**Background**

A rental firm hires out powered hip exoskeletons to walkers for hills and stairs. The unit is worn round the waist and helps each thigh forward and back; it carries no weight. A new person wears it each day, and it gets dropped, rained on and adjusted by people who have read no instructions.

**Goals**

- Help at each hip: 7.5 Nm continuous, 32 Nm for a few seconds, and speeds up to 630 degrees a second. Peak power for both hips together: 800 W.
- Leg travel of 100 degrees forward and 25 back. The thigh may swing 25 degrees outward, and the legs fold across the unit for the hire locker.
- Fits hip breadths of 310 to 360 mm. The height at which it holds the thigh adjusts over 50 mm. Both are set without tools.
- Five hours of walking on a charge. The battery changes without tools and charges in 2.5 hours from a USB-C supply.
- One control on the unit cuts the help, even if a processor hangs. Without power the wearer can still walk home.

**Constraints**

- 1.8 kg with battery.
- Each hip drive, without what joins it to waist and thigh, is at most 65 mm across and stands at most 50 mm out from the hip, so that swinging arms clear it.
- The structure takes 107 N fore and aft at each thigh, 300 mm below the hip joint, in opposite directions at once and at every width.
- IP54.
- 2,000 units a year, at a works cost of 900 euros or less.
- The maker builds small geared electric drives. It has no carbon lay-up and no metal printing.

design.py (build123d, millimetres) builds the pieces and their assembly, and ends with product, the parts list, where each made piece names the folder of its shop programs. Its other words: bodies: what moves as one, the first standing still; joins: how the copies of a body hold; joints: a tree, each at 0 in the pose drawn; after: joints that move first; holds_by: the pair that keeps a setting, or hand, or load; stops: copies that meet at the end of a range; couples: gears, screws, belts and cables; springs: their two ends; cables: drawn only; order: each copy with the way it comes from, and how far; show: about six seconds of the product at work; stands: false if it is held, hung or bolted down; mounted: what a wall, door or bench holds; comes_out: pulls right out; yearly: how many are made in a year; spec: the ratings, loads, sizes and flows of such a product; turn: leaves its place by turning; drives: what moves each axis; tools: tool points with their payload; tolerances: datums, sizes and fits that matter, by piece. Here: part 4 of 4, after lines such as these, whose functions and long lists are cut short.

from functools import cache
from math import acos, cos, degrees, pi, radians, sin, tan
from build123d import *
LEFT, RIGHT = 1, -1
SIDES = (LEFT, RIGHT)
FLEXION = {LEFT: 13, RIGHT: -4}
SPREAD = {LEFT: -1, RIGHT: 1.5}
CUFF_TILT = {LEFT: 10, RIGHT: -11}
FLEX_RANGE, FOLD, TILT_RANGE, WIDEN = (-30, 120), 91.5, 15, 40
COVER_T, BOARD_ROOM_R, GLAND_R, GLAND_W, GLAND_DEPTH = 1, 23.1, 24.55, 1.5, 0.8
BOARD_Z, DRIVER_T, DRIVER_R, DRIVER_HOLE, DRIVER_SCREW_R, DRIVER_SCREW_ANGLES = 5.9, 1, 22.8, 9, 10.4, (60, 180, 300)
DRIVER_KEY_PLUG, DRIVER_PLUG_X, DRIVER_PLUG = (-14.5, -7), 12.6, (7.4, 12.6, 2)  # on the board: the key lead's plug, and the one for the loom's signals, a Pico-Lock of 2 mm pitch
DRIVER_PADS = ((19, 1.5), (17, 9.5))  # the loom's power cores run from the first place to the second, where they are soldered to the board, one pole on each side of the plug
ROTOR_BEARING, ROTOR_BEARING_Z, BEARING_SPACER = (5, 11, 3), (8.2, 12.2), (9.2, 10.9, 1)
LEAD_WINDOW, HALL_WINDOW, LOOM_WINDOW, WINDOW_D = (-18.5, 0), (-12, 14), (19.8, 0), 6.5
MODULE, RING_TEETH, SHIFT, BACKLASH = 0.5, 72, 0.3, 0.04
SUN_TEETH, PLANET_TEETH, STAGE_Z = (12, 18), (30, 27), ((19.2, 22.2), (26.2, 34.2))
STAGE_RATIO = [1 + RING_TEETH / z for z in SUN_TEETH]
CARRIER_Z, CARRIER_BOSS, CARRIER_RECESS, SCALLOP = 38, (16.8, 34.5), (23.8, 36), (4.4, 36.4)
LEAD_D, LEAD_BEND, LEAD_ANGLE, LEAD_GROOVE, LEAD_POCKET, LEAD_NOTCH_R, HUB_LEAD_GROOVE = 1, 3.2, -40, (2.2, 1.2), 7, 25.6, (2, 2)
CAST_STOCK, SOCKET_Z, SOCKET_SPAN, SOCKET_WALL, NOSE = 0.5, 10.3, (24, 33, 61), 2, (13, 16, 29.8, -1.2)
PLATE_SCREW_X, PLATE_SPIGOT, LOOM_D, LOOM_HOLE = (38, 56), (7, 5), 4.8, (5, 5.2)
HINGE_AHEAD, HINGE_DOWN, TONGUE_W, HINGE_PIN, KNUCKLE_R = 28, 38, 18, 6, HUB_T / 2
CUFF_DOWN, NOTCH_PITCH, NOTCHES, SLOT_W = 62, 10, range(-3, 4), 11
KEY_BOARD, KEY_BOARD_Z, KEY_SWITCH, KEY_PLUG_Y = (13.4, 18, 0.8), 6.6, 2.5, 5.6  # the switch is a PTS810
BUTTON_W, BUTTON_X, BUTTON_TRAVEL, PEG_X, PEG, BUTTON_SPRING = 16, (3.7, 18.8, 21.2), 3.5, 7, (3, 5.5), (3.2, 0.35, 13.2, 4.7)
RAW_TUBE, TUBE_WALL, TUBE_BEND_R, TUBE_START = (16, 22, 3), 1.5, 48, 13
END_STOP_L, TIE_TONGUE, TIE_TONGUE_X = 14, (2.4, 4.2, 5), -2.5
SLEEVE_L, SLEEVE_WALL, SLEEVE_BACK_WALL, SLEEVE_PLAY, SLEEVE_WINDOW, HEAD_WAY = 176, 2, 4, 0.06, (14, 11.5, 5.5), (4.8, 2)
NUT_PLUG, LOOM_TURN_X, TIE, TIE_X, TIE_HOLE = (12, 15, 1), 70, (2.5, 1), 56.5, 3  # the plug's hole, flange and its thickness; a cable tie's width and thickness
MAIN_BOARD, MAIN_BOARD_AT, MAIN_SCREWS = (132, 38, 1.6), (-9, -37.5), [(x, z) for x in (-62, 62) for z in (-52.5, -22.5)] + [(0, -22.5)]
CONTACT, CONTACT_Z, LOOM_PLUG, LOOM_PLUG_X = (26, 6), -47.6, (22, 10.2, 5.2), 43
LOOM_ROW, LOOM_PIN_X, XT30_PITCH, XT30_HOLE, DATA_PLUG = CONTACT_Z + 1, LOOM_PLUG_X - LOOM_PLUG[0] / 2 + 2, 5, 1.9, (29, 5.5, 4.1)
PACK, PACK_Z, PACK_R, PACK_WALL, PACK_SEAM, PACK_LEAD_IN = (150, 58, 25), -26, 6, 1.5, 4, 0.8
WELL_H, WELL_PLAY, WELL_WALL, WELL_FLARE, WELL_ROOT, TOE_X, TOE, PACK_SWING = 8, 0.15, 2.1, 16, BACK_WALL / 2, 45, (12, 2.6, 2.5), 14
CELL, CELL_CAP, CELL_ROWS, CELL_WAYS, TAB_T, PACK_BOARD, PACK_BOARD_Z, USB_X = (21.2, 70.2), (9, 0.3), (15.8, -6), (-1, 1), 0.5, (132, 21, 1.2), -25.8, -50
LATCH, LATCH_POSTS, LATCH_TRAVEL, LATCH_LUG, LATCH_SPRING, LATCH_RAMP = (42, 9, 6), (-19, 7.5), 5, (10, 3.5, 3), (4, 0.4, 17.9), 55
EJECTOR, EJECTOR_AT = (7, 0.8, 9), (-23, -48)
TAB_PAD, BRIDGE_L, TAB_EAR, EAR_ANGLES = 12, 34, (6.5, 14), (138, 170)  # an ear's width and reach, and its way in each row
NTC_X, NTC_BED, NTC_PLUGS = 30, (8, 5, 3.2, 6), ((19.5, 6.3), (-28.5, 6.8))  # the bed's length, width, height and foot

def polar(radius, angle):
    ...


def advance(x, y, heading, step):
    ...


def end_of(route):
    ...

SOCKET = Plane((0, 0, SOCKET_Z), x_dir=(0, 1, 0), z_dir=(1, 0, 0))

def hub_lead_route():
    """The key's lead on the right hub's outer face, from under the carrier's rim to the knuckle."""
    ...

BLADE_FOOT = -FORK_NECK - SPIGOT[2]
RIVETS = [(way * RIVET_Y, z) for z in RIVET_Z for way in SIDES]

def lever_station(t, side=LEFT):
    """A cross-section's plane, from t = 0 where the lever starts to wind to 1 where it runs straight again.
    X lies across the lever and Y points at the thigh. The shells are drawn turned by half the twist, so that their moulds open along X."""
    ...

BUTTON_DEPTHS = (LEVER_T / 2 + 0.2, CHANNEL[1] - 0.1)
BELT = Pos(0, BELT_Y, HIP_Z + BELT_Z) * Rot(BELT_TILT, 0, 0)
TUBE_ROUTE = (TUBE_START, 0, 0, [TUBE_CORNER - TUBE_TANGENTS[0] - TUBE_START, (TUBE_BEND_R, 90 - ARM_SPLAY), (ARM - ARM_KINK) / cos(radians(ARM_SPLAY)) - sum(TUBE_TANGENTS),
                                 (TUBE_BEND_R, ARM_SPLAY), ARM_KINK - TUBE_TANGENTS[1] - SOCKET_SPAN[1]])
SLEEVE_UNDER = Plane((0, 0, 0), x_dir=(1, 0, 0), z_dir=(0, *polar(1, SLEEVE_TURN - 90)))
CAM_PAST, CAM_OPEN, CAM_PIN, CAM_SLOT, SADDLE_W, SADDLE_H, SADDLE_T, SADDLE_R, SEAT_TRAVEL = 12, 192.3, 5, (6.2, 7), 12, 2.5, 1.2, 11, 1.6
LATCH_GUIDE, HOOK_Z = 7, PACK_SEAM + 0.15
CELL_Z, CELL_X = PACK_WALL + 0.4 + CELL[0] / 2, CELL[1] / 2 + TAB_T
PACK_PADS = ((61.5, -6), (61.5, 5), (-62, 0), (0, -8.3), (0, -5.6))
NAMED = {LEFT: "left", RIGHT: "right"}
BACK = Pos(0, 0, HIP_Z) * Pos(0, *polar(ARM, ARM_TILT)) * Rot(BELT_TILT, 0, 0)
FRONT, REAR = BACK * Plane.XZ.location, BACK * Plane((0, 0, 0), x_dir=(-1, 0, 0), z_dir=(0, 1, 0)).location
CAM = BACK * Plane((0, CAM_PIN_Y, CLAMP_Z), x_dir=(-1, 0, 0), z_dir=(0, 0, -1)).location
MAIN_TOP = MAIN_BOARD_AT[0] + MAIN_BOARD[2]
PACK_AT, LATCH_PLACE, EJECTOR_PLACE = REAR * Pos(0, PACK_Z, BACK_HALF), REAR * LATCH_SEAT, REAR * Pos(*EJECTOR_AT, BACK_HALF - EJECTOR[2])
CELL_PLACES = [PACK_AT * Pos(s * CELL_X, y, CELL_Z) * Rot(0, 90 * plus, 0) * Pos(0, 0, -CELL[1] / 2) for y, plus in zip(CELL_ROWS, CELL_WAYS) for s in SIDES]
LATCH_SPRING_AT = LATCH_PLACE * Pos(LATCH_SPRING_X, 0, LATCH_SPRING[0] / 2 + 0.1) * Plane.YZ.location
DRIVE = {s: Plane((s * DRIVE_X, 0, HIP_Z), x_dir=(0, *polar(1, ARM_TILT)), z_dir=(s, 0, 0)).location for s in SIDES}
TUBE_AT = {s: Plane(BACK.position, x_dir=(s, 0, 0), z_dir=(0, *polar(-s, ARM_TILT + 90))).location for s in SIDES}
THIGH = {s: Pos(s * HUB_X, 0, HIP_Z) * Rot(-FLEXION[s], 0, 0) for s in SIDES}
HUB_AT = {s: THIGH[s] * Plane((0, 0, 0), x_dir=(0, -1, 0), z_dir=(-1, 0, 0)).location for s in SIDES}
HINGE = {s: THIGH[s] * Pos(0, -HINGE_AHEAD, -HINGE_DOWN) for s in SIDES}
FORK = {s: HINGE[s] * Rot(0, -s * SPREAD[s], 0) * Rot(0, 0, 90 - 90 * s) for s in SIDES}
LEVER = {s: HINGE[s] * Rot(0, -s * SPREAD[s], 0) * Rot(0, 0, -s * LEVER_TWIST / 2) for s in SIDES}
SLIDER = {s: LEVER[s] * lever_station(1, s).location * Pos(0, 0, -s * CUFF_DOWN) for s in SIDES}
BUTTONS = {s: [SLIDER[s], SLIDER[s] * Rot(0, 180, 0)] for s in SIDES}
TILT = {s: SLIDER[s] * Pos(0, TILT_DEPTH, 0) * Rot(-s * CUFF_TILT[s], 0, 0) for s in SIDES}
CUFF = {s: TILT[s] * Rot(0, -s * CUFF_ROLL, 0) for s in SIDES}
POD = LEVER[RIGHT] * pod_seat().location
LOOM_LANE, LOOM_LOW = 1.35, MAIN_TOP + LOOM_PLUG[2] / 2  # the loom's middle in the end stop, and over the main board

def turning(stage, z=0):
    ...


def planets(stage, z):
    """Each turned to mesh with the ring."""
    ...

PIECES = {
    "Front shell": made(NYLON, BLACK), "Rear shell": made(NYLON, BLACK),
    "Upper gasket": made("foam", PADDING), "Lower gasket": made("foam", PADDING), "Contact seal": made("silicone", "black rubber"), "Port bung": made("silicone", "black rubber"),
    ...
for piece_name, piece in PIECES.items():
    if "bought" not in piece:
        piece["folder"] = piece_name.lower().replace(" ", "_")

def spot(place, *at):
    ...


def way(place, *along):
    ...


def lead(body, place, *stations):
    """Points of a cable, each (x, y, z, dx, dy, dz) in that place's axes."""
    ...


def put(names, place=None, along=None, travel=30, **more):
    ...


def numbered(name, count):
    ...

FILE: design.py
def side_of(side):
    """Bodies, joins, joints and the rest for one hip and leg."""
    n, hip, slider, cuff = NAMED[side], DRIVE[side], SLIDER[side], TILT[side]

    def some(name, count):
        return numbered(name, 2 * count)[count * (side == RIGHT):][:count]

    def one(*names):
        return [f"{n.title()} {name}-1" if name.islower() else some(name, 1)[0] for name in names]

    def pairs(first, second, how):
        return [[a, b, how] for a, b in zip(first, second * len(first) if len(second) == 1 else second)]

    first, second = some("First planet", 3), some("Second planet", 3)
    buckle = "Waist buckle socket-1" if side == LEFT else "Waist buckle plug-1"
    keyed, on_driver = side == RIGHT, ("Motor socket", "Hall socket", "Driver plug")
    pod, cover = ["Control pod-1", "Key mat-1", "Key board-1", "Lead sleeve-1"] * keyed, ["Lead cover-1"] * keyed
    bodies = {
        f"{n} arm": [*one("Frame tube", "End stop", "Tube tie", "Stop screw", "Drive housing", "Drive cover", "Cover seal", "Drive cushion", "Driver pad", "Driver board", *on_driver, "Stator", "Bearing spacer",
                          "Ring gear", "Ring clip", "Output spacer", "Output seal", "hip plate", "Belt wing", "Wing stiffener", "Wing facing", "Waist strap", "Strap tab", "Belt keeper"), buckle,
                     *some("Drive screw", 6), *some("Driver screw", 3), *some("Ring screw", 3),
                     *[c for name in ("Rotor bearing outer", "Ring dowel", "Output bearing inner", "Hip plate washer", "Hip plate screw", "Wing washer", "Wing screw", "Wing insert") for c in some(name, 2)]],
        f"{n} rotor": [*one("Rotor shaft", "Rotor hub", "Magnet ring"), *some("Rotor bearing inner", 2)],
        f"{n} first carrier": [*one("First carrier", "Second sun"), *some("First planet pin", 3), *some("Planet bearing inner", 3)],
        **{f"{n} first planet {k + 1}": [first[k], some("Planet bearing outer", 3)[k]] for k in range(3)},
        **{f"{n} second planet {k + 1}": [second[k]] for k in range(3)},
        f"{n} output": [*one("output hub", "Output carrier", "Carrier cheek", "Hub clip", "Face disc", "Lead seal", "Centre tube", "Output magnet", "Hinge pin", "Hinge screw"), *cover, *some("Output bearing outer", 2),
                        *some("Carrier screw", 6), *some("Carrier dowel", 2), *some("Second planet pin", 3), *some("Needle cage", 3), *some("Thrust washer", 3)],
        f"{n} lever": [*one("Hinge fork", "lever face", "lever back"), *some("Hinge bush", 2), *some("Lever rivet", len(RIVETS)), *pod],
        f"{n} slider": [*one("Cuff slider"), *some("Button spring", 2), *some("Friction ring", 2)],
        **{f"{n} button {k + 1}": [some("Slide button", 2)[k], some("Button peg", 2)[k]] for k in range(2)},
        f"{n} cuff": one("cuff plate", "Tilt pin", "Cuff facing", "Cuff pad", "Front strap", "Back strap", "Tail loop", "Cuff keeper", "Leg buckle socket", "Leg buckle plug", "Strap adjuster"),
    }
    joins = [[*one(a, b), how] for a, b, how in (
        ("Frame tube", "Drive housing", "glue"), ("Tube tie", "End stop", "tie"), ("Stator", "Drive housing", "glue"), ("Drive cushion", "Drive cover", "glue"), ("Lead seal", "Output carrier", "glue"),
        ("Rotor hub", "Rotor shaft", "glue"), ("Magnet ring", "Rotor hub", "glue"), ("Carrier cheek", "Output carrier", "glue"), ("Second sun", "First carrier", "glue"),
        ("Centre tube", "Output carrier", "glue"), ("Output magnet", "Centre tube", "glue"), ("Face disc", "Output carrier", "glue"), *[(name, "Driver board", "solder") for name in on_driver],
        ("lever face", "lever back", "weld"), ("lever face", "Hinge fork", "glue"), ("lever back", "Hinge fork", "glue"), ("Tilt pin", "cuff plate", "press"),
        ("Cuff facing", "cuff plate", "glue"), ("Cuff pad", "Cuff facing", "glue"), ("Front strap", "cuff plate", "sew"), ("Cuff keeper", "Cuff facing", "sew"),
        ("Front strap", "Leg buckle socket", "sew"), ("Front strap", "Strap adjuster", "sew"), ("Back strap", "Leg buckle plug", "sew"), ("Back strap", "Strap adjuster", "tie"),
        ("Tail loop", "Back strap", "sew"), ("Wing facing", "Wing stiffener", "sew"), ("Belt wing", "Wing facing", "glue"), ("Waist strap", "Wing facing", "sew"), ("Strap tab", "Waist strap", "sew"), ("Belt keeper", "Wing facing", "sew"))]
    joins += [[*one("Waist strap"), buckle, "tie"]]
    for a, count, b in (("First planet pin", 3, "First carrier"), ("Second planet pin", 3, "Output carrier"), ("Second planet pin", 3, "Carrier cheek"), ("Hinge bush", 2, "Hinge fork"), ("Wing insert", 2, "hip plate")):
        joins += pairs(some(a, count), one(b), "press")
    for a, b in (("Rotor bearing outer", "Drive housing"), ("Rotor bearing inner", "Rotor shaft"), ("Output bearing inner", "Ring gear"), ("Output bearing outer", "output hub"),
                 ("Ring dowel", "Drive housing"), ("Carrier dowel", "output hub")):
        joins += pairs(some(a, 2), one(b), "glue")
    for a, count, b, how in (("Planet bearing outer", 3, "First planet", "glue"), ("Planet bearing inner", 3, "First planet pin", "press"), ("Button peg", 2, "Slide button", "press")):
        joins += pairs(some(a, count), some(b, count), how)

    def hinge(name, on, moves, place, axis=(-1, 0, 0), **more):
        return {"name": f"{n} {name}", "type": "hinge", "on": f"{n} {on}", "moves": f"{n} {moves}", "at": spot(place), "axis": list(axis), **more}

    mine = slice(3 * (side == RIGHT), 3 + 3 * (side == RIGHT))
    fold, tilt = [-FOLD - SPREAD[side], FOLD - SPREAD[side]], [-TILT_RANGE - CUFF_TILT[side], TILT_RANGE - CUFF_TILT[side]]
    slide = [NOTCHES[0] * NOTCH_PITCH, NOTCHES[-1] * NOTCH_PITCH]
    joints = [
        {"name": f"{n} width", "type": "slide", "on": "frame", "moves": f"{n} arm", "at": spot(BACK, side * SLEEVE_L / 4, 0, 0), "axis": [side, 0, 0], "range": [0, WIDEN],
         "after": {"clamp": 90}, "holds_by": ["Clamp bar-1", *one("Frame tube")]},
        hinge("hip", "arm", "output", THIGH[side], range=[a - FLEXION[side] for a in FLEX_RANGE]),
        hinge("rotor", "arm", "rotor", hip * Pos(0, 0, ROTOR_BEARING_Z[1])),
        hinge("first carrier", "arm", "first carrier", hip * Pos(0, 0, STAGE_Z[1][0])),
        *[hinge(f"first planet {k + 1}", "first carrier", f"first planet {k + 1}", p) for k, p in enumerate(planets(0, sum(STAGE_Z[0]) / 2)[mine])],
        *[hinge(f"second planet {k + 1}", "output", f"second planet {k + 1}", p) for k, p in enumerate(planets(1, sum(STAGE_Z[1]) / 2)[mine])],
        hinge("side swing", "output", "lever", HINGE[side], way(HINGE[side], 0, -side, 0), range=fold, holds_by="load",
              after={"clamp": 90, "left width": WIDEN, "right width": WIDEN, f"{NAMED[-side]} hip": 90 - FLEXION[-side], f"{n} hip": -FLEXION[side]}),
        {"name": f"{n} cuff height", "type": "slide", "on": f"{n} lever", "moves": f"{n} slider", "at": spot(slider), "axis": way(slider, 0, 0, side), "range": slide,
         "after": {f"{n} button {k + 1}": BUTTON_TRAVEL for k in range(2)}, "holds_by": [some("Button peg", 2)[0], *one("lever back")]},
        *[{"name": f"{n} button {k + 1}", "type": "slide", "on": f"{n} slider", "moves": f"{n} button {k + 1}", "at": spot(p, PEG_X, sum(BUTTON_DEPTHS) / 2, 0), "axis": way(p, -1, 0, 0),
           "range": [0, BUTTON_TRAVEL]} for k, p in enumerate(BUTTONS[side])],
        hinge("cuff tilt", "slider", "cuff", cuff, way(cuff, -side, 0, 0), range=tilt, holds_by=[some("Friction ring", 2)[0], *one("cuff plate")]),
    ]
    stops = [{"joint": f"{n} {name}", "at": at, "between": between} for name, ends, between in (
        ("width", (0,), [*one("Stop screw"), f"Stop pin-{1 + (side == LEFT)}"]), ("width", (WIDEN,), [*one("Stop screw"), "Clamp bar-1"]),
        ("side swing", fold, one("Hinge fork", "output hub")), ("cuff height", slide, [some("Button peg", 2)[0], *one("lever back")]),
        ("cuff tilt", tilt, one("cuff plate", "Cuff slider")),
        *[(f"button {k + 1}", (0,), [some("Button peg", 2)[k], *one("lever back")]) for k in range(2)],
        *[(f"button {k + 1}", (BUTTON_TRAVEL,), [some("Slide button", 2)[k], *one("Cuff slider")]) for k in range(2)]) for at in ends]
    couples = [
        *[{"follows": f"{n} second planet {k + 1}", "drive": f"{n} hip", "ratio": -RING_TEETH / PLANET_TEETH[1], "between": [second[k], *one("Ring gear")], "planet": True} for k in range(3)],
        {"follows": f"{n} first carrier", "drive": f"{n} hip", "ratio": STAGE_RATIO[1], "between": [*one("Second sun"), second[0]], "planet": True},
        *[{"follows": f"{n} first planet {k + 1}", "drive": f"{n} first carrier", "ratio": -RING_TEETH / PLANET_TEETH[0], "between": [first[k], *one("Ring gear")], "planet": True} for k in range(3)],
        {"follows": f"{n} rotor", "drive": f"{n} first carrier", "ratio": STAGE_RATIO[0], "between": [*one("Rotor shaft"), first[0]], "planet": True},
    ]
    springs = [{"copy": c, **{end: [f"{n} button {j + 1}", spot(slider, (0.5 - j) * BUTTON_SPRING[2], sum(BUTTON_DEPTHS) / 2 + 0.3, k * BUTTON_SPRING[3])] for j, end in enumerate(("from", "to"))}}
               for c, k in zip(some("Button spring", 2), SIDES)]

    out, inside = dict(place=hip, along=(0, 0, 1)), dict(place=hip, along=(0, 0, -1))
    sewn, main_bearing = dict(in_place="threaded"), lambda k: [some(f"Output bearing {ring}", 2)[k] for ring in ("inner", "outer")]
    order = [
        {"group": f"{n} rotor", "steps": [put(one("Rotor shaft")), put(one("Rotor hub"), **inside), put(one("Magnet ring"), **inside)]},
        {"group": f"{n} first stage", "steps": [put(one("First carrier")), put(one("Second sun"), **out), put(some("First planet pin", 3), **inside),
                                                put([*some("Planet bearing inner", 3), *some("Planet bearing outer", 3)], **inside), put(first, **inside)]},
        {"group": f"{n} carrier", "steps": [put(one("Output carrier")), *[put(some(name, 3), **inside) for name in ("Second planet pin", "Thrust washer", "Needle cage", "Second planet")], put(one("Carrier cheek"), **inside)]},
        {"group": f"{n} hub", "steps": [put(one("output hub")), put(one("Hub clip"), in_place="opened"), put(main_bearing(0), **inside), put(one("Output spacer"), **out), put(main_bearing(1), **out),
                                        put(some("Carrier dowel", 2), **out)]},
        {"group": f"{n} driver", "steps": [put(one("Driver board")), put(one(*on_driver), **inside)]},
        {"group": f"{n} drive", "steps": [
            put(one("Drive housing")), put(some("Ring dowel", 2), **out),
            put([some(f"Rotor bearing {ring}", 2)[0] for ring in ("inner", "outer")], **out), put(one("Bearing spacer"), **out), put([some(f"Rotor bearing {ring}", 2)[1] for ring in ("inner", "outer")], **out),
            put(one("Stator"), **out), put([f"@{n} rotor"], **out), put(one("Ring gear"), **out), put(some("Ring screw", 3), **out), put(one("Output seal"), **out), put([f"@{n} hub"], **out),
            put(one("Ring clip"), in_place="opened"), put([f"@{n} first stage"], **out), put([f"@{n} carrier"], **out), put(some("Carrier screw", 6), **out), put(one("Centre tube"), **inside, travel=45),
            put(one("Output magnet"), **inside), put(one("Frame tube"), hip, tuple(SOCKET.z_dir), 40), put(one("Driver pad"), **inside), put([f"@{n} driver"], **inside), put(some("Driver screw", 3), **inside)]},
        {"group": f"{n} plate", "steps": [put(one("hip plate")), put(some("Wing insert", 2), **inside)]},
        {"group": f"{n} wing", "steps": [put([buckle]), put(one("Waist strap"), **sewn), put(one("Wing facing"), **sewn), put(one("Belt keeper"), **sewn), put(one("Strap tab"), **sewn), put(one("Wing stiffener"), **inside),
                                         put(one("Belt wing"), **inside), put([f"@{n} plate"], **out), put(some("Wing washer", 2), **inside), put(some("Wing screw", 2), **inside)]},
        {"group": f"{n} cuff", "steps": [put(one("Leg buckle socket", "Leg buckle plug", "Strap adjuster")), put(one("Front strap"), **sewn), put(one("Back strap"), **sewn), put(one("Tail loop"), **sewn),
                                         *[put(one(name), cuff, (0, 1, 0)) for name in ("cuff plate", "Cuff facing", "Cuff pad")], put(one("Cuff keeper"), **sewn)]},
        {"group": f"{n} slider", "steps": [put(one("Cuff slider")), put(some("Slide button", 2), slider, (0, -1, 0)), put(some("Button spring", 2), slider, (0, -1, 0))]},
        {"group": f"{n} shells", "steps": [put(one("lever back")), put(one("lever face"), LEVER[side], (side, 0, 0))]},
        {"group": f"{n} leg", "steps": [
            put(one("Hinge fork")), *[put([c], FORK[side], (0, -k, 0), 8) for c, k in zip(some("Hinge bush", 2), SIDES)], *[put(["Lead sleeve-1"], FORK[side], (0, 0, 1))] * keyed,
            put([f"@{n} shells"], FORK[side], (0, 0, -1), 50), put(some("Lever rivet", len(RIVETS)), FORK[side], (1, 0, 0)),
            *[put(["@pod"], POD, (0, 0, 1))] * keyed, put([f"@{n} slider"], slider, (0, 0, -side), 70), put(some("Button peg", 2), slider, (0, 1, 0)),
            put([f"@{n} cuff"], slider, (0, 1, 0)), put(some("Friction ring", 2), slider, (0, 0, 1), 20), put(one("Tilt pin"), cuff, (1, 0, 0))]},
        {"group": f"{n} end stop", "steps": [put(one("End stop")), put(one("Tube tie"), in_place="tied")]},
        # The drive is closed once the leg hangs on it: the key's lead comes up from the leg, is threaded through the centre tube, gets its plug and is potted
        {"group": f"{n} arm", "steps": [
            put([f"@{n} drive"]), put([f"@{n} leg"], path=[way(FORK[side], 0, 0, -20)]), put(one("Hinge pin"), HINGE[side], (0, -1, 0), 35), put(one("Hinge screw"), **inside),
            *[put([c], in_place="poured") for c in (*cover, *one("Lead seal"))],
            put(one("Face disc"), **out), put(one("Cover seal"), **inside), put(one("Drive cover"), **inside), put(some("Drive screw", 6), **inside), put(one("Drive cushion"), **inside),
            put(one("Tube guide"), BACK, (-side, 0, 0), 80), put([f"@{n} end stop"], BACK, (-side, 0, 0)), put(one("Stop screw"), TUBE_AT[side], (0, -1, 0))]},
    ]

    # The loom: three 20 AWG cores a pole, the CAN pair and the key's line, from its plugs through a service loop, the sleeve's window, the tube and the socket to the driver, where the power cores are soldered to pads (one a pole is drawn) and the rest has a plug.
    # Ties hold it to the main board and to the end stop. The loop rolls inward as the frame widens, and has 6 mm left at full width.
    runs, bend, lane = TUBE_ROUTE[3], 3.1 * LOOM_D, 1.2 + 2.4 * side
    on_tube = lambda steps: (*(p := end_of((*TUBE_ROUTE[:3], steps)))[:2], 0, *polar(1, p[2]), 0)
    row, low, mouth, plug, turn = LOOM_ROW, LOOM_LOW, TUBE_START - 1.5, LOOM_PLUG_X + LOOM_PLUG[0] / 2, LOOM_TURN_X
    loom = [*lead("frame", REAR, (side * plug, row, low, side, 0, 0), (side * turn, row, low, side, 0, 0), (side * (turn + bend), row + 13, low + 7.5, 0, 13, 7.5),
                  (side * turn, row + 26, low + 15, -side, 0, 0), (side * plug, row + 26, low + 15, -side, 0, 0)),
            *lead("frame", TUBE_AT[side], (mouth - 2 * bend, lane, side * 2 * bend, 1, 0, 0), (mouth - bend, side * LOOM_LANE, side * bend, 0, 0, -side)),
            *lead(f"{n} arm", TUBE_AT[side], (mouth, LOOM_LANE, 0, 1, 0, 0), (TUBE_START + END_STOP_L + TIE[0], LOOM_LANE, 0, 1, 0, 0), on_tube(runs[:1]), on_tube([runs[0], (runs[1][0], runs[1][1] / 2)]),
                  *[on_tube(runs[:k]) for k in (2, 3, 4)]),
            *lead(f"{n} arm", hip, (SOCKET_SPAN[1] + 6, 0, LOOM_HOLE[1] + 1.3, -1, 0, 0), (NOSE[2] + 0.5, 0, LOOM_HOLE[1], -1, 0, 0), (LOOM_WINDOW[0], 0, LOOM_HOLE[1], -1, 0, 0))]
    x, y, z = DATA_PLUG[0], MAIN_BOARD_AT[1] + DATA_PLUG[1], MAIN_TOP + DATA_PLUG[2]
    data = lead("frame", REAR, (side * x, y, z, 0, 0, 1), (side * (x + 5), y - 3, z + 6, 2 * side, -1, 0), (side * (plug + 0.5), row + 1, low + LOOM_D / 2 + 1, 4 * side, -1, -1))
    tails = lead(f"{n} arm", hip, (LOOM_WINDOW[0], 0, BOARD_Z - DRIVER_T - 1, -1, 0, 0), (DRIVER_PLUG_X + DRIVER_PLUG[0] / 2, 0, BOARD_Z - DRIVER_T - 1, -1, 0, 0))
    cores = [lead(f"{n} arm", hip, *[(px, k * py, BOARD_Z - DRIVER_T - 0.7, -1, 4 * k, 0) for px, py in DRIVER_PADS]) for k in SIDES]
    cables = [{"d": d, "finish": "black rubber", "through": points} for d, points in ((LOOM_D, loom), (1.6, data), (1.3, tails), *[(1.3, core) for core in cores])]
    drive = {"joint": f"{n} hip", "by": one("Stator", "Magnet ring"), "rated": 7.5, "peak": 32, "speed": 630, "brake": False}
    return dict(bodies=bodies, joins=joins, joints=joints, stops=stops, couples=couples, springs=springs, order=order, cables=cables, drives=[drive])


def key_lead():
    """A jacketed four-core lead with a plug at each end: from the right driver through the centre tube, which takes the hip's twist over 30 mm, under the face disc,
    in the hub's groove round the knuckle, and through the fork's sleeve into the lever, where it has slack for folding."""
    bend, groove, lie = LEAD_BEND, CARRIER_Z - LEAD_GROOVE[1] / 2, KNUCKLE_R - HUB_LEAD_GROOVE[1] + 0.7
    route, leave = hub_lead_route(), acos(bend / (lie + bend))
    on_hub = [(*p[:2], lie, *polar(1, p[2]), 0) for p in (advance(*route[:3], 4.4), *[end_of((*route[:3], route[3][:k])) for k in (1, 2, 3)])]
    slack = [LEVER[RIGHT] * lever_station(t, RIGHT).location * Pos(x, 0) for t, x in ((0.07, 5), (0.14, -4))]
    return [*lead("right arm", DRIVE[RIGHT], (DRIVER_KEY_PLUG[0] + 1.6, -DRIVER_KEY_PLUG[1], BOARD_Z - DRIVER_T - 0.9, 1, 0, 0), (*polar(bend, 135), COVER_T + 0.6, 1, -1, 0)),
            *lead("right output", turning(1)[1], (0, 0, COVER_T + 0.6 + bend, 0, 0, 1), (-0.2, 0, groove - bend, 0, 0, 1), (bend - 0.2, 0, groove, 1, 0, 0), (LEAD_NOTCH_R - 0.4, 0, groove, 1, 0, 0)),
            *lead("right output", HUB_AT[RIGHT], *on_hub),
            *lead("right lever", FORK[RIGHT], (lie * cos(leave), 0, -lie * sin(leave), -sin(leave), 0, -cos(leave)), (0, 0, -(lie + bend) * sin(leave), 0, 0, -1), (0, 0, BLADE_FOOT, 0, 0, -1)),
            *[p for place in slack for p in lead("right lever", place, (0, 0, 0, 0, 0, 1))],
            *lead("right lever", POD, (0, bend, -1 - bend, 0, -1, 0), (0, 0, -1, 0, 0, 1), (0, 0, KEY_BOARD_Z - 0.9 - bend, 0, 0, 1), (0, KEY_PLUG_Y - 1.6, KEY_BOARD_Z - 0.9, 0, 1, 0))]


def pack_leads():
    """A lead from each end of the string, a balance lead from each link and a twin lead from each thermistor, down to the battery's board."""
    top, down, end = PACK_BOARD_Z + PACK_BOARD[2], (0, -1, 0), CELL_X + CELL[1] / 2 + TAB_T + 0.7
    pads = [(x, PACK_WALL + 0.05 + PACK_BOARD[1] / 2 - y) for x, y in PACK_PADS]
    ends = zip((1, 1, 0.8), (end, end, -end), (*CELL_ROWS, CELL_ROWS[1]), pads)
    runs = [(d, [(x, y, (CELL_Z + z) / 2, *down), (x, min(y, 0) - 8, z, *down), (x * 0.93, top + 4, z, -x, 0, 0), (pad, top, z, *down)]) for d, x, y, (pad, z) in ends]
    ears = [(y + dy, CELL_Z + dz) for y, a in zip(CELL_ROWS, EAR_ANGLES) for dy, dz in [polar(TAB_EAR[1], a)]]
    runs += [(0.4, [(0, *ear, *down), (0, top, z, *down)]) for ear, (_, z) in zip(ears, pads[3:])]
    gusset, height, side = sum(CELL_ROWS) / 2, NTC_BED[3] + NTC_BED[2] / 2, CELL_X + CELL[1] / 2 + 0.9
    for way, (x, y) in zip(SIDES, NTC_PLUGS):
        z, lane = PACK_WALL + 0.05 + PACK_BOARD[1] / 2 - y, top + 6.4
        runs += [(0.6, [(way * (NTC_X + NTC_BED[0] / 2), gusset, height, way, 0, 0), (way * 62, gusset, height, way, 0, 0), (way * (side - 2), gusset, 4.2, way, 0, 0), (way * side, gusset - 2, 4.2, *down),
                        (way * side, lane + 2, 4.2, *down), (way * (side - 2), lane, 4.2, -way, 0, 0), (x + way * 2.1, lane, z, -way, 0, 0), (x, top + 4.3, z, *down)])]
    return [{"d": d, "finish": "red rubber", "through": lead("battery", PACK_AT, *run)} for d, run in runs]


HIPS = [side_of(s) for s in SIDES]
both = lambda key: [item for hip in HIPS for item in hip[key]]
CELLS, INSULATORS, TABS = numbered("Cell", 4), numbered("Cell insulator", 4), numbered("Cell tab", 6)
CELL_TABS, THERMISTORS = ((1, 2), (0,), (4, 5), (3,)), numbered("Cell thermistor", 2)
BEHIND, AHEAD = dict(place=BACK, along=(0, 1, 0)), dict(place=BACK, along=(0, -1, 0))
PACK_PIVOT = dict(at=spot(PACK_AT, 0, PACK[1] / 2 + WELL_PLAY, HOOK_Z), axis=way(REAR, -1, 0, 0))
PACK_OUT = way(REAR, 0, *polar(1, 180 - PACK_SWING))
STRIDE = 2


def stride(left, right, seconds=0.8):
    return {"move": {"left hip": left - FLEXION[LEFT], "right hip": right - FLEXION[RIGHT], "left side swing": 2 * STRIDE, "right side swing": STRIDE}, "seconds": seconds}


product = {
    "name": "Hip walking-assist exoskeleton",
    "yearly": 2000,
    "pieces": PIECES,
    "bodies": {"frame": ["Front shell-1"], "cam lever": ["Cam lever-1", "Cam pin-1"], "latch": ["Battery latch-1"],
               "battery": ["Battery base-1", "Battery cover-1", *CELLS, *INSULATORS, *TABS, *THERMISTORS, "Cell bridge-1", "Battery board-1", "Contact socket-1", "Port bung-1"], **HIPS[0]["bodies"], **HIPS[1]["bodies"]},
    "joins": [*[[c, "Front shell-1", "press"] for c in numbered("Shell insert", 6)], *[[c, "Front shell-1", "glue"] for c in ("Hip rest-1", "Upper gasket-1", "Lower gasket-1")], ["Cam pin-1", "Cam lever-1", "press"],
              *[[c, "Clamp sleeve-1", "glue"] for c in numbered("Tube guide", 2)], *[[c, "Clamp sleeve-1", "press"] for c in numbered("Stop pin", 2)], *[[c, "Clamp bar-1", "press"] for c in numbered("Bar pin", 2)],
              ["Nut plug-1", "Front shell-1", "snap"], *[[c, "Main board-1", "tie"] for c in numbered("Loom tie", 2)], *[[c, "Clamp sleeve-1", "glue"] for c in numbered("Window guard", 2)],
              ["Ejector spring-1", "Rear shell-1", "glue"], *[[*pair, "glue"] for pair in zip(INSULATORS, CELLS)], ["Lead cover-1", "Right output hub-1", "glue"], ["Lead sleeve-1", "Hinge fork-2", "glue"],
              *[[c, "Main board-1", "solder"] for c in ("Contact block-1", "Loom plug-1", "Loom plug-2")], ["Contact socket-1", "Battery board-1", "solder"],
              ["Contact seal-1", "Contact block-1", "press"], ["Contact socket-1", "Battery base-1", "glue"], ["Port bung-1", "Battery cover-1", "snap"],
              ["Battery cover-1", "Battery base-1", "weld"], ["Battery board-1", "Battery base-1", "glue"], *[[c, "Battery base-1", "glue"] for c in CELLS],
              *[[TABS[tab], cell, "weld"] for cell, tabs in zip(CELLS, CELL_TABS) for tab in tabs], *[[*TABS[k:k + 2], "weld"] for k in (0, 3)],
              *[[THERMISTORS[k % 2], cell, "glue"] for k, cell in enumerate(CELLS)], *[["Cell bridge-1", c, "weld"] for c in CELLS[1::2]],
              ["Control pod-1", "Right lever face-1", "glue"], ["Key board-1", "Control pod-1", "glue"], ["Key mat-1", "Control pod-1", "press"], *both("joins")],
    "joints": [{"name": "clamp", "type": "hinge", "on": "frame", "moves": "cam lever", "at": spot(CAM), "axis": way(CAM, 0, 0, 1), "range": [0, CAM_OPEN], "holds_by": ["Cam lever-1", "Cam saddle-1"]},
               {"name": "battery latch", "type": "slide", "on": "frame", "moves": "latch", "at": spot(LATCH_PLACE), "axis": way(LATCH_PLACE, -1, 0, 0), "range": [0, LATCH_TRAVEL]},
               {"name": "battery", "type": "turn-slide", "on": "frame", "moves": "battery", "at": PACK_PIVOT["at"], "about": PACK_PIVOT["axis"], "axis": PACK_OUT, "range": {"turn": [0, PACK_SWING], "slide": [0, 70]},
                "comes_out": True, "after": {"battery latch": LATCH_TRAVEL, "battery.turn": PACK_SWING}, "holds_by": ["Battery latch-1", "Battery base-1"]}, *both("joints")],
    "stops": [*[{"joint": "clamp", "at": at, "between": ["Cam lever-1", "Rear shell-1"]} for at in (0, CAM_OPEN)], {"joint": "battery.turn", "at": 0, "between": ["Battery base-1", "Rear shell-1"]},
              *[{"joint": "battery latch", "at": at, "between": ["Battery latch-1", "Rear shell-1"]} for at in (0, LATCH_TRAVEL)], *both("stops")],
    "couples": both("couples"),
    "tolerances": {"together": [["Output carrier", "Carrier cheek"]]},  # the holes for the second planets' pins
    "springs": [{"copy": "Latch spring-1", "from": ["frame", spot(LATCH_SPRING_AT)], "to": ["latch", spot(LATCH_SPRING_AT, 0, 0, LATCH_SPRING[2])]},
                {"copy": "Ejector spring-1", "from": ["frame", spot(EJECTOR_PLACE)], "to": ["battery", spot(EJECTOR_PLACE, 0, 0, EJECTOR[2])]}, *both("springs")],
    # Each hip: 0.25 Nm rated and 1.05 Nm peak at the motor, through 35 to 1 at 88 per cent; 3,700 rpm gives 630 degrees a second
    "drives": both("drives"),
    "tools": [{"on": f"{NAMED[s].title()} cuff plate-1", "at": spot(CUFF[s]), "payload_kg": 2} for s in SIDES],  # 20 N of help at the thigh
    # Rails: the pack (4 cells, 14.4 V, 5 Ah, 56 A for seconds; fuse, cut-off in the plus lead and its controller on its own board, which a charger wakes) feeds the main board through the contact block.
    #   The main board switches 14.4 V to each loom (28 A peak, through a slow 15 A fuse) and makes its own 3.3 V (0.5 A); each driver makes 3.3 V (0.3 A) from its loom.
    #   Two thermistors, bedded against the cells, plug into the pack's board: one for the monitor, one for the charger.
    # Motors: each has its driver behind it (30 A peak, measured both ways up to 60 A, with a trip in hardware), which plugs onto the stator's pins: three phases, two for the thermistor, five for the Hall sensors.
    #   A second controller on each driver, with its own clock, reads the command, the current and the hip's encoder, and cuts off a motor that strays.
    # Encoders: each hip's is a chip on its driver, beside the output's magnet, which is the only one on the axis. Inertial sensor and barometer are on the main board.
    # Key: a bare contact, wired through the key's lead and the right loom to a latch on the main board that needs no program. Any press switches the hips off at once, and
    #   the motors coast; only a new hold of a second, begun with them off, switches them on. The processor, or a lapse of its watchdog, can only switch them off.
    #   A resistor across the key draws a standing current through that line: if a core breaks or a plug parts, a comparator opens the latch, and the hips stay off. There are no brakes or fans.
    # Four lights: on the right driver, by the key's lead. Data: a CAN pair in each loom.
    "cables": [*both("cables"), {"d": LEAD_D, "finish": "black rubber", "through": key_lead()}, *pack_leads()],
    "order": [
        {"group": "pod", "steps": [put(["Control pod-1"]), put(["Key mat-1"], POD, (0, 0, -1)), put(["Key board-1"], POD, (0, 0, -1))]},
        *both("order"),
        *[{"group": f"cell {k + 1}", "steps": [put([CELLS[k]]), put([INSULATORS[k]], place, (0, 0, 1)), *[put([TABS[t]], REAR, (-1 if t % 3 == 1 else 1, 0, 0)) for t in CELL_TABS[k]]]} for k, place in enumerate(CELL_PLACES)],
        *[{"group": f"row {k + 1}", "steps": [put([f"@cell {2 * k + 1}"]), put([f"@cell {2 * k + 2}"], REAR, (-1, 0, 0))]} for k in range(2)],
        {"group": "cells", "steps": [put(["@row 1"]), put(["Cell bridge-1"], REAR, (-1, 0, 0)), put(["@row 2"], REAR, (1, 0, 0), 150), put(THERMISTORS, **AHEAD)]},
        {"group": "battery board", "steps": [put(["Battery board-1"]), put(["Contact socket-1"], REAR, (0, 1, 0))]},
        {"group": "battery", "steps": [put(["Battery base-1"]), put(["@battery board"], **BEHIND), put(["@cells"], **BEHIND), put(["Battery cover-1"], **BEHIND), put(["Port bung-1"], **BEHIND)]},
        {"group": "front", "steps": [put(["Front shell-1"]), put(numbered("Shell insert", 6), **BEHIND), put(["Main board-1"], **BEHIND), put(["Contact block-1", *numbered("Loom plug", 2)], **BEHIND),
                                     put(numbered("Main board screw", len(MAIN_SCREWS)), **BEHIND), put(["Upper gasket-1", "Lower gasket-1", "Contact seal-1"], **BEHIND),
                                     put(numbered("Loom tie", 2), in_place="tied"), put(["Nut plug-1"], **AHEAD), put(["Hip rest-1"], **AHEAD)]},
        {"group": "seat", "steps": [put(["Cam seat-1"]), put(["Bolt seal-1"], **AHEAD), put(["Seat seal-1"], in_place="opened")]},
        {"group": "clamp", "steps": [put(["Cam lever-1"]), put(["Clamp bolt-1"], **AHEAD), put(["Cam pin-1"], CAM, (0, 0, -1)), put(["Cam saddle-1"], **AHEAD), put(["@seat"], **AHEAD)]},
        put(["Clamp sleeve-1"]), put(numbered("Window guard", 2), BACK, tuple(SLEEVE_UNDER.z_dir)), put(numbered("Stop pin", 2), TUBE_AT[LEFT], (0, -1, 0)), *[put([f"@{NAMED[s]} arm"], BACK, (s, 0, 0), 80) for s in SIDES],
        put(["Clamp bar-1"], **BEHIND), *[put([f"Bar pin-{k + 1}"], BACK, (s, 0, 0)) for k, s in enumerate(SIDES)],
        put(["Rear shell-1"], **BEHIND), put(["@clamp"], **BEHIND, travel=45), put(["Clamp nut-1"], **AHEAD), put(["@front"], **AHEAD, travel=35),
        put(numbered("Screw seal", 6), **BEHIND), put(numbered("Shell screw", 6), **BEHIND), put(["Ejector spring-1"], **BEHIND), put(["Latch spring-1"], **BEHIND),
        put(["@battery"], turn={**PACK_PIVOT, "angle": PACK_SWING}, path=[[8 * v for v in PACK_OUT], way(REAR, 0, 0, 30)]),
        put(["Battery latch-1"], **BEHIND), put(numbered("Latch washer", 2), **BEHIND), put(numbered("Latch screw", 2), **BEHIND),
        *[put([f"@{NAMED[s]} wing"], path=[[s * 35, 0, 0], way(BELT, 0, 0, 120)]) for s in SIDES],
        *[put(numbered(name, 4)[2 * k:][:2], DRIVE[s], (0, 0, 1)) for name in ("Hip plate washer", "Hip plate screw") for k, s in enumerate(SIDES)],
    ],
    "show": [stride(28, -14, 0.6), stride(-14, 28), stride(28, -14), stride(-14, 28), stride(72, -10, 1), stride(-10, 72, 1.2),
             {"move": {"left hip": 0, "right hip": 0, "left side swing": 25, "right side swing": 25}, "seconds": 0.9}, {"move": {"left side swing": 0, "right side swing": 0}, "seconds": 0.6}],
    "stands": False,
    "mounted": ["Hip rest-1"],  # it is worn: the wearer's back and belt hold it
    "spec": {"grams": 1800, "volts": 14.4, "watts": 800, "ip": 54, "run_hours": 5,
             "loads": [{"on": "Left cuff plate-1", "newtons": 107, "way": [0, -1, 0]}]},  # the peak torque, at the cuff
}
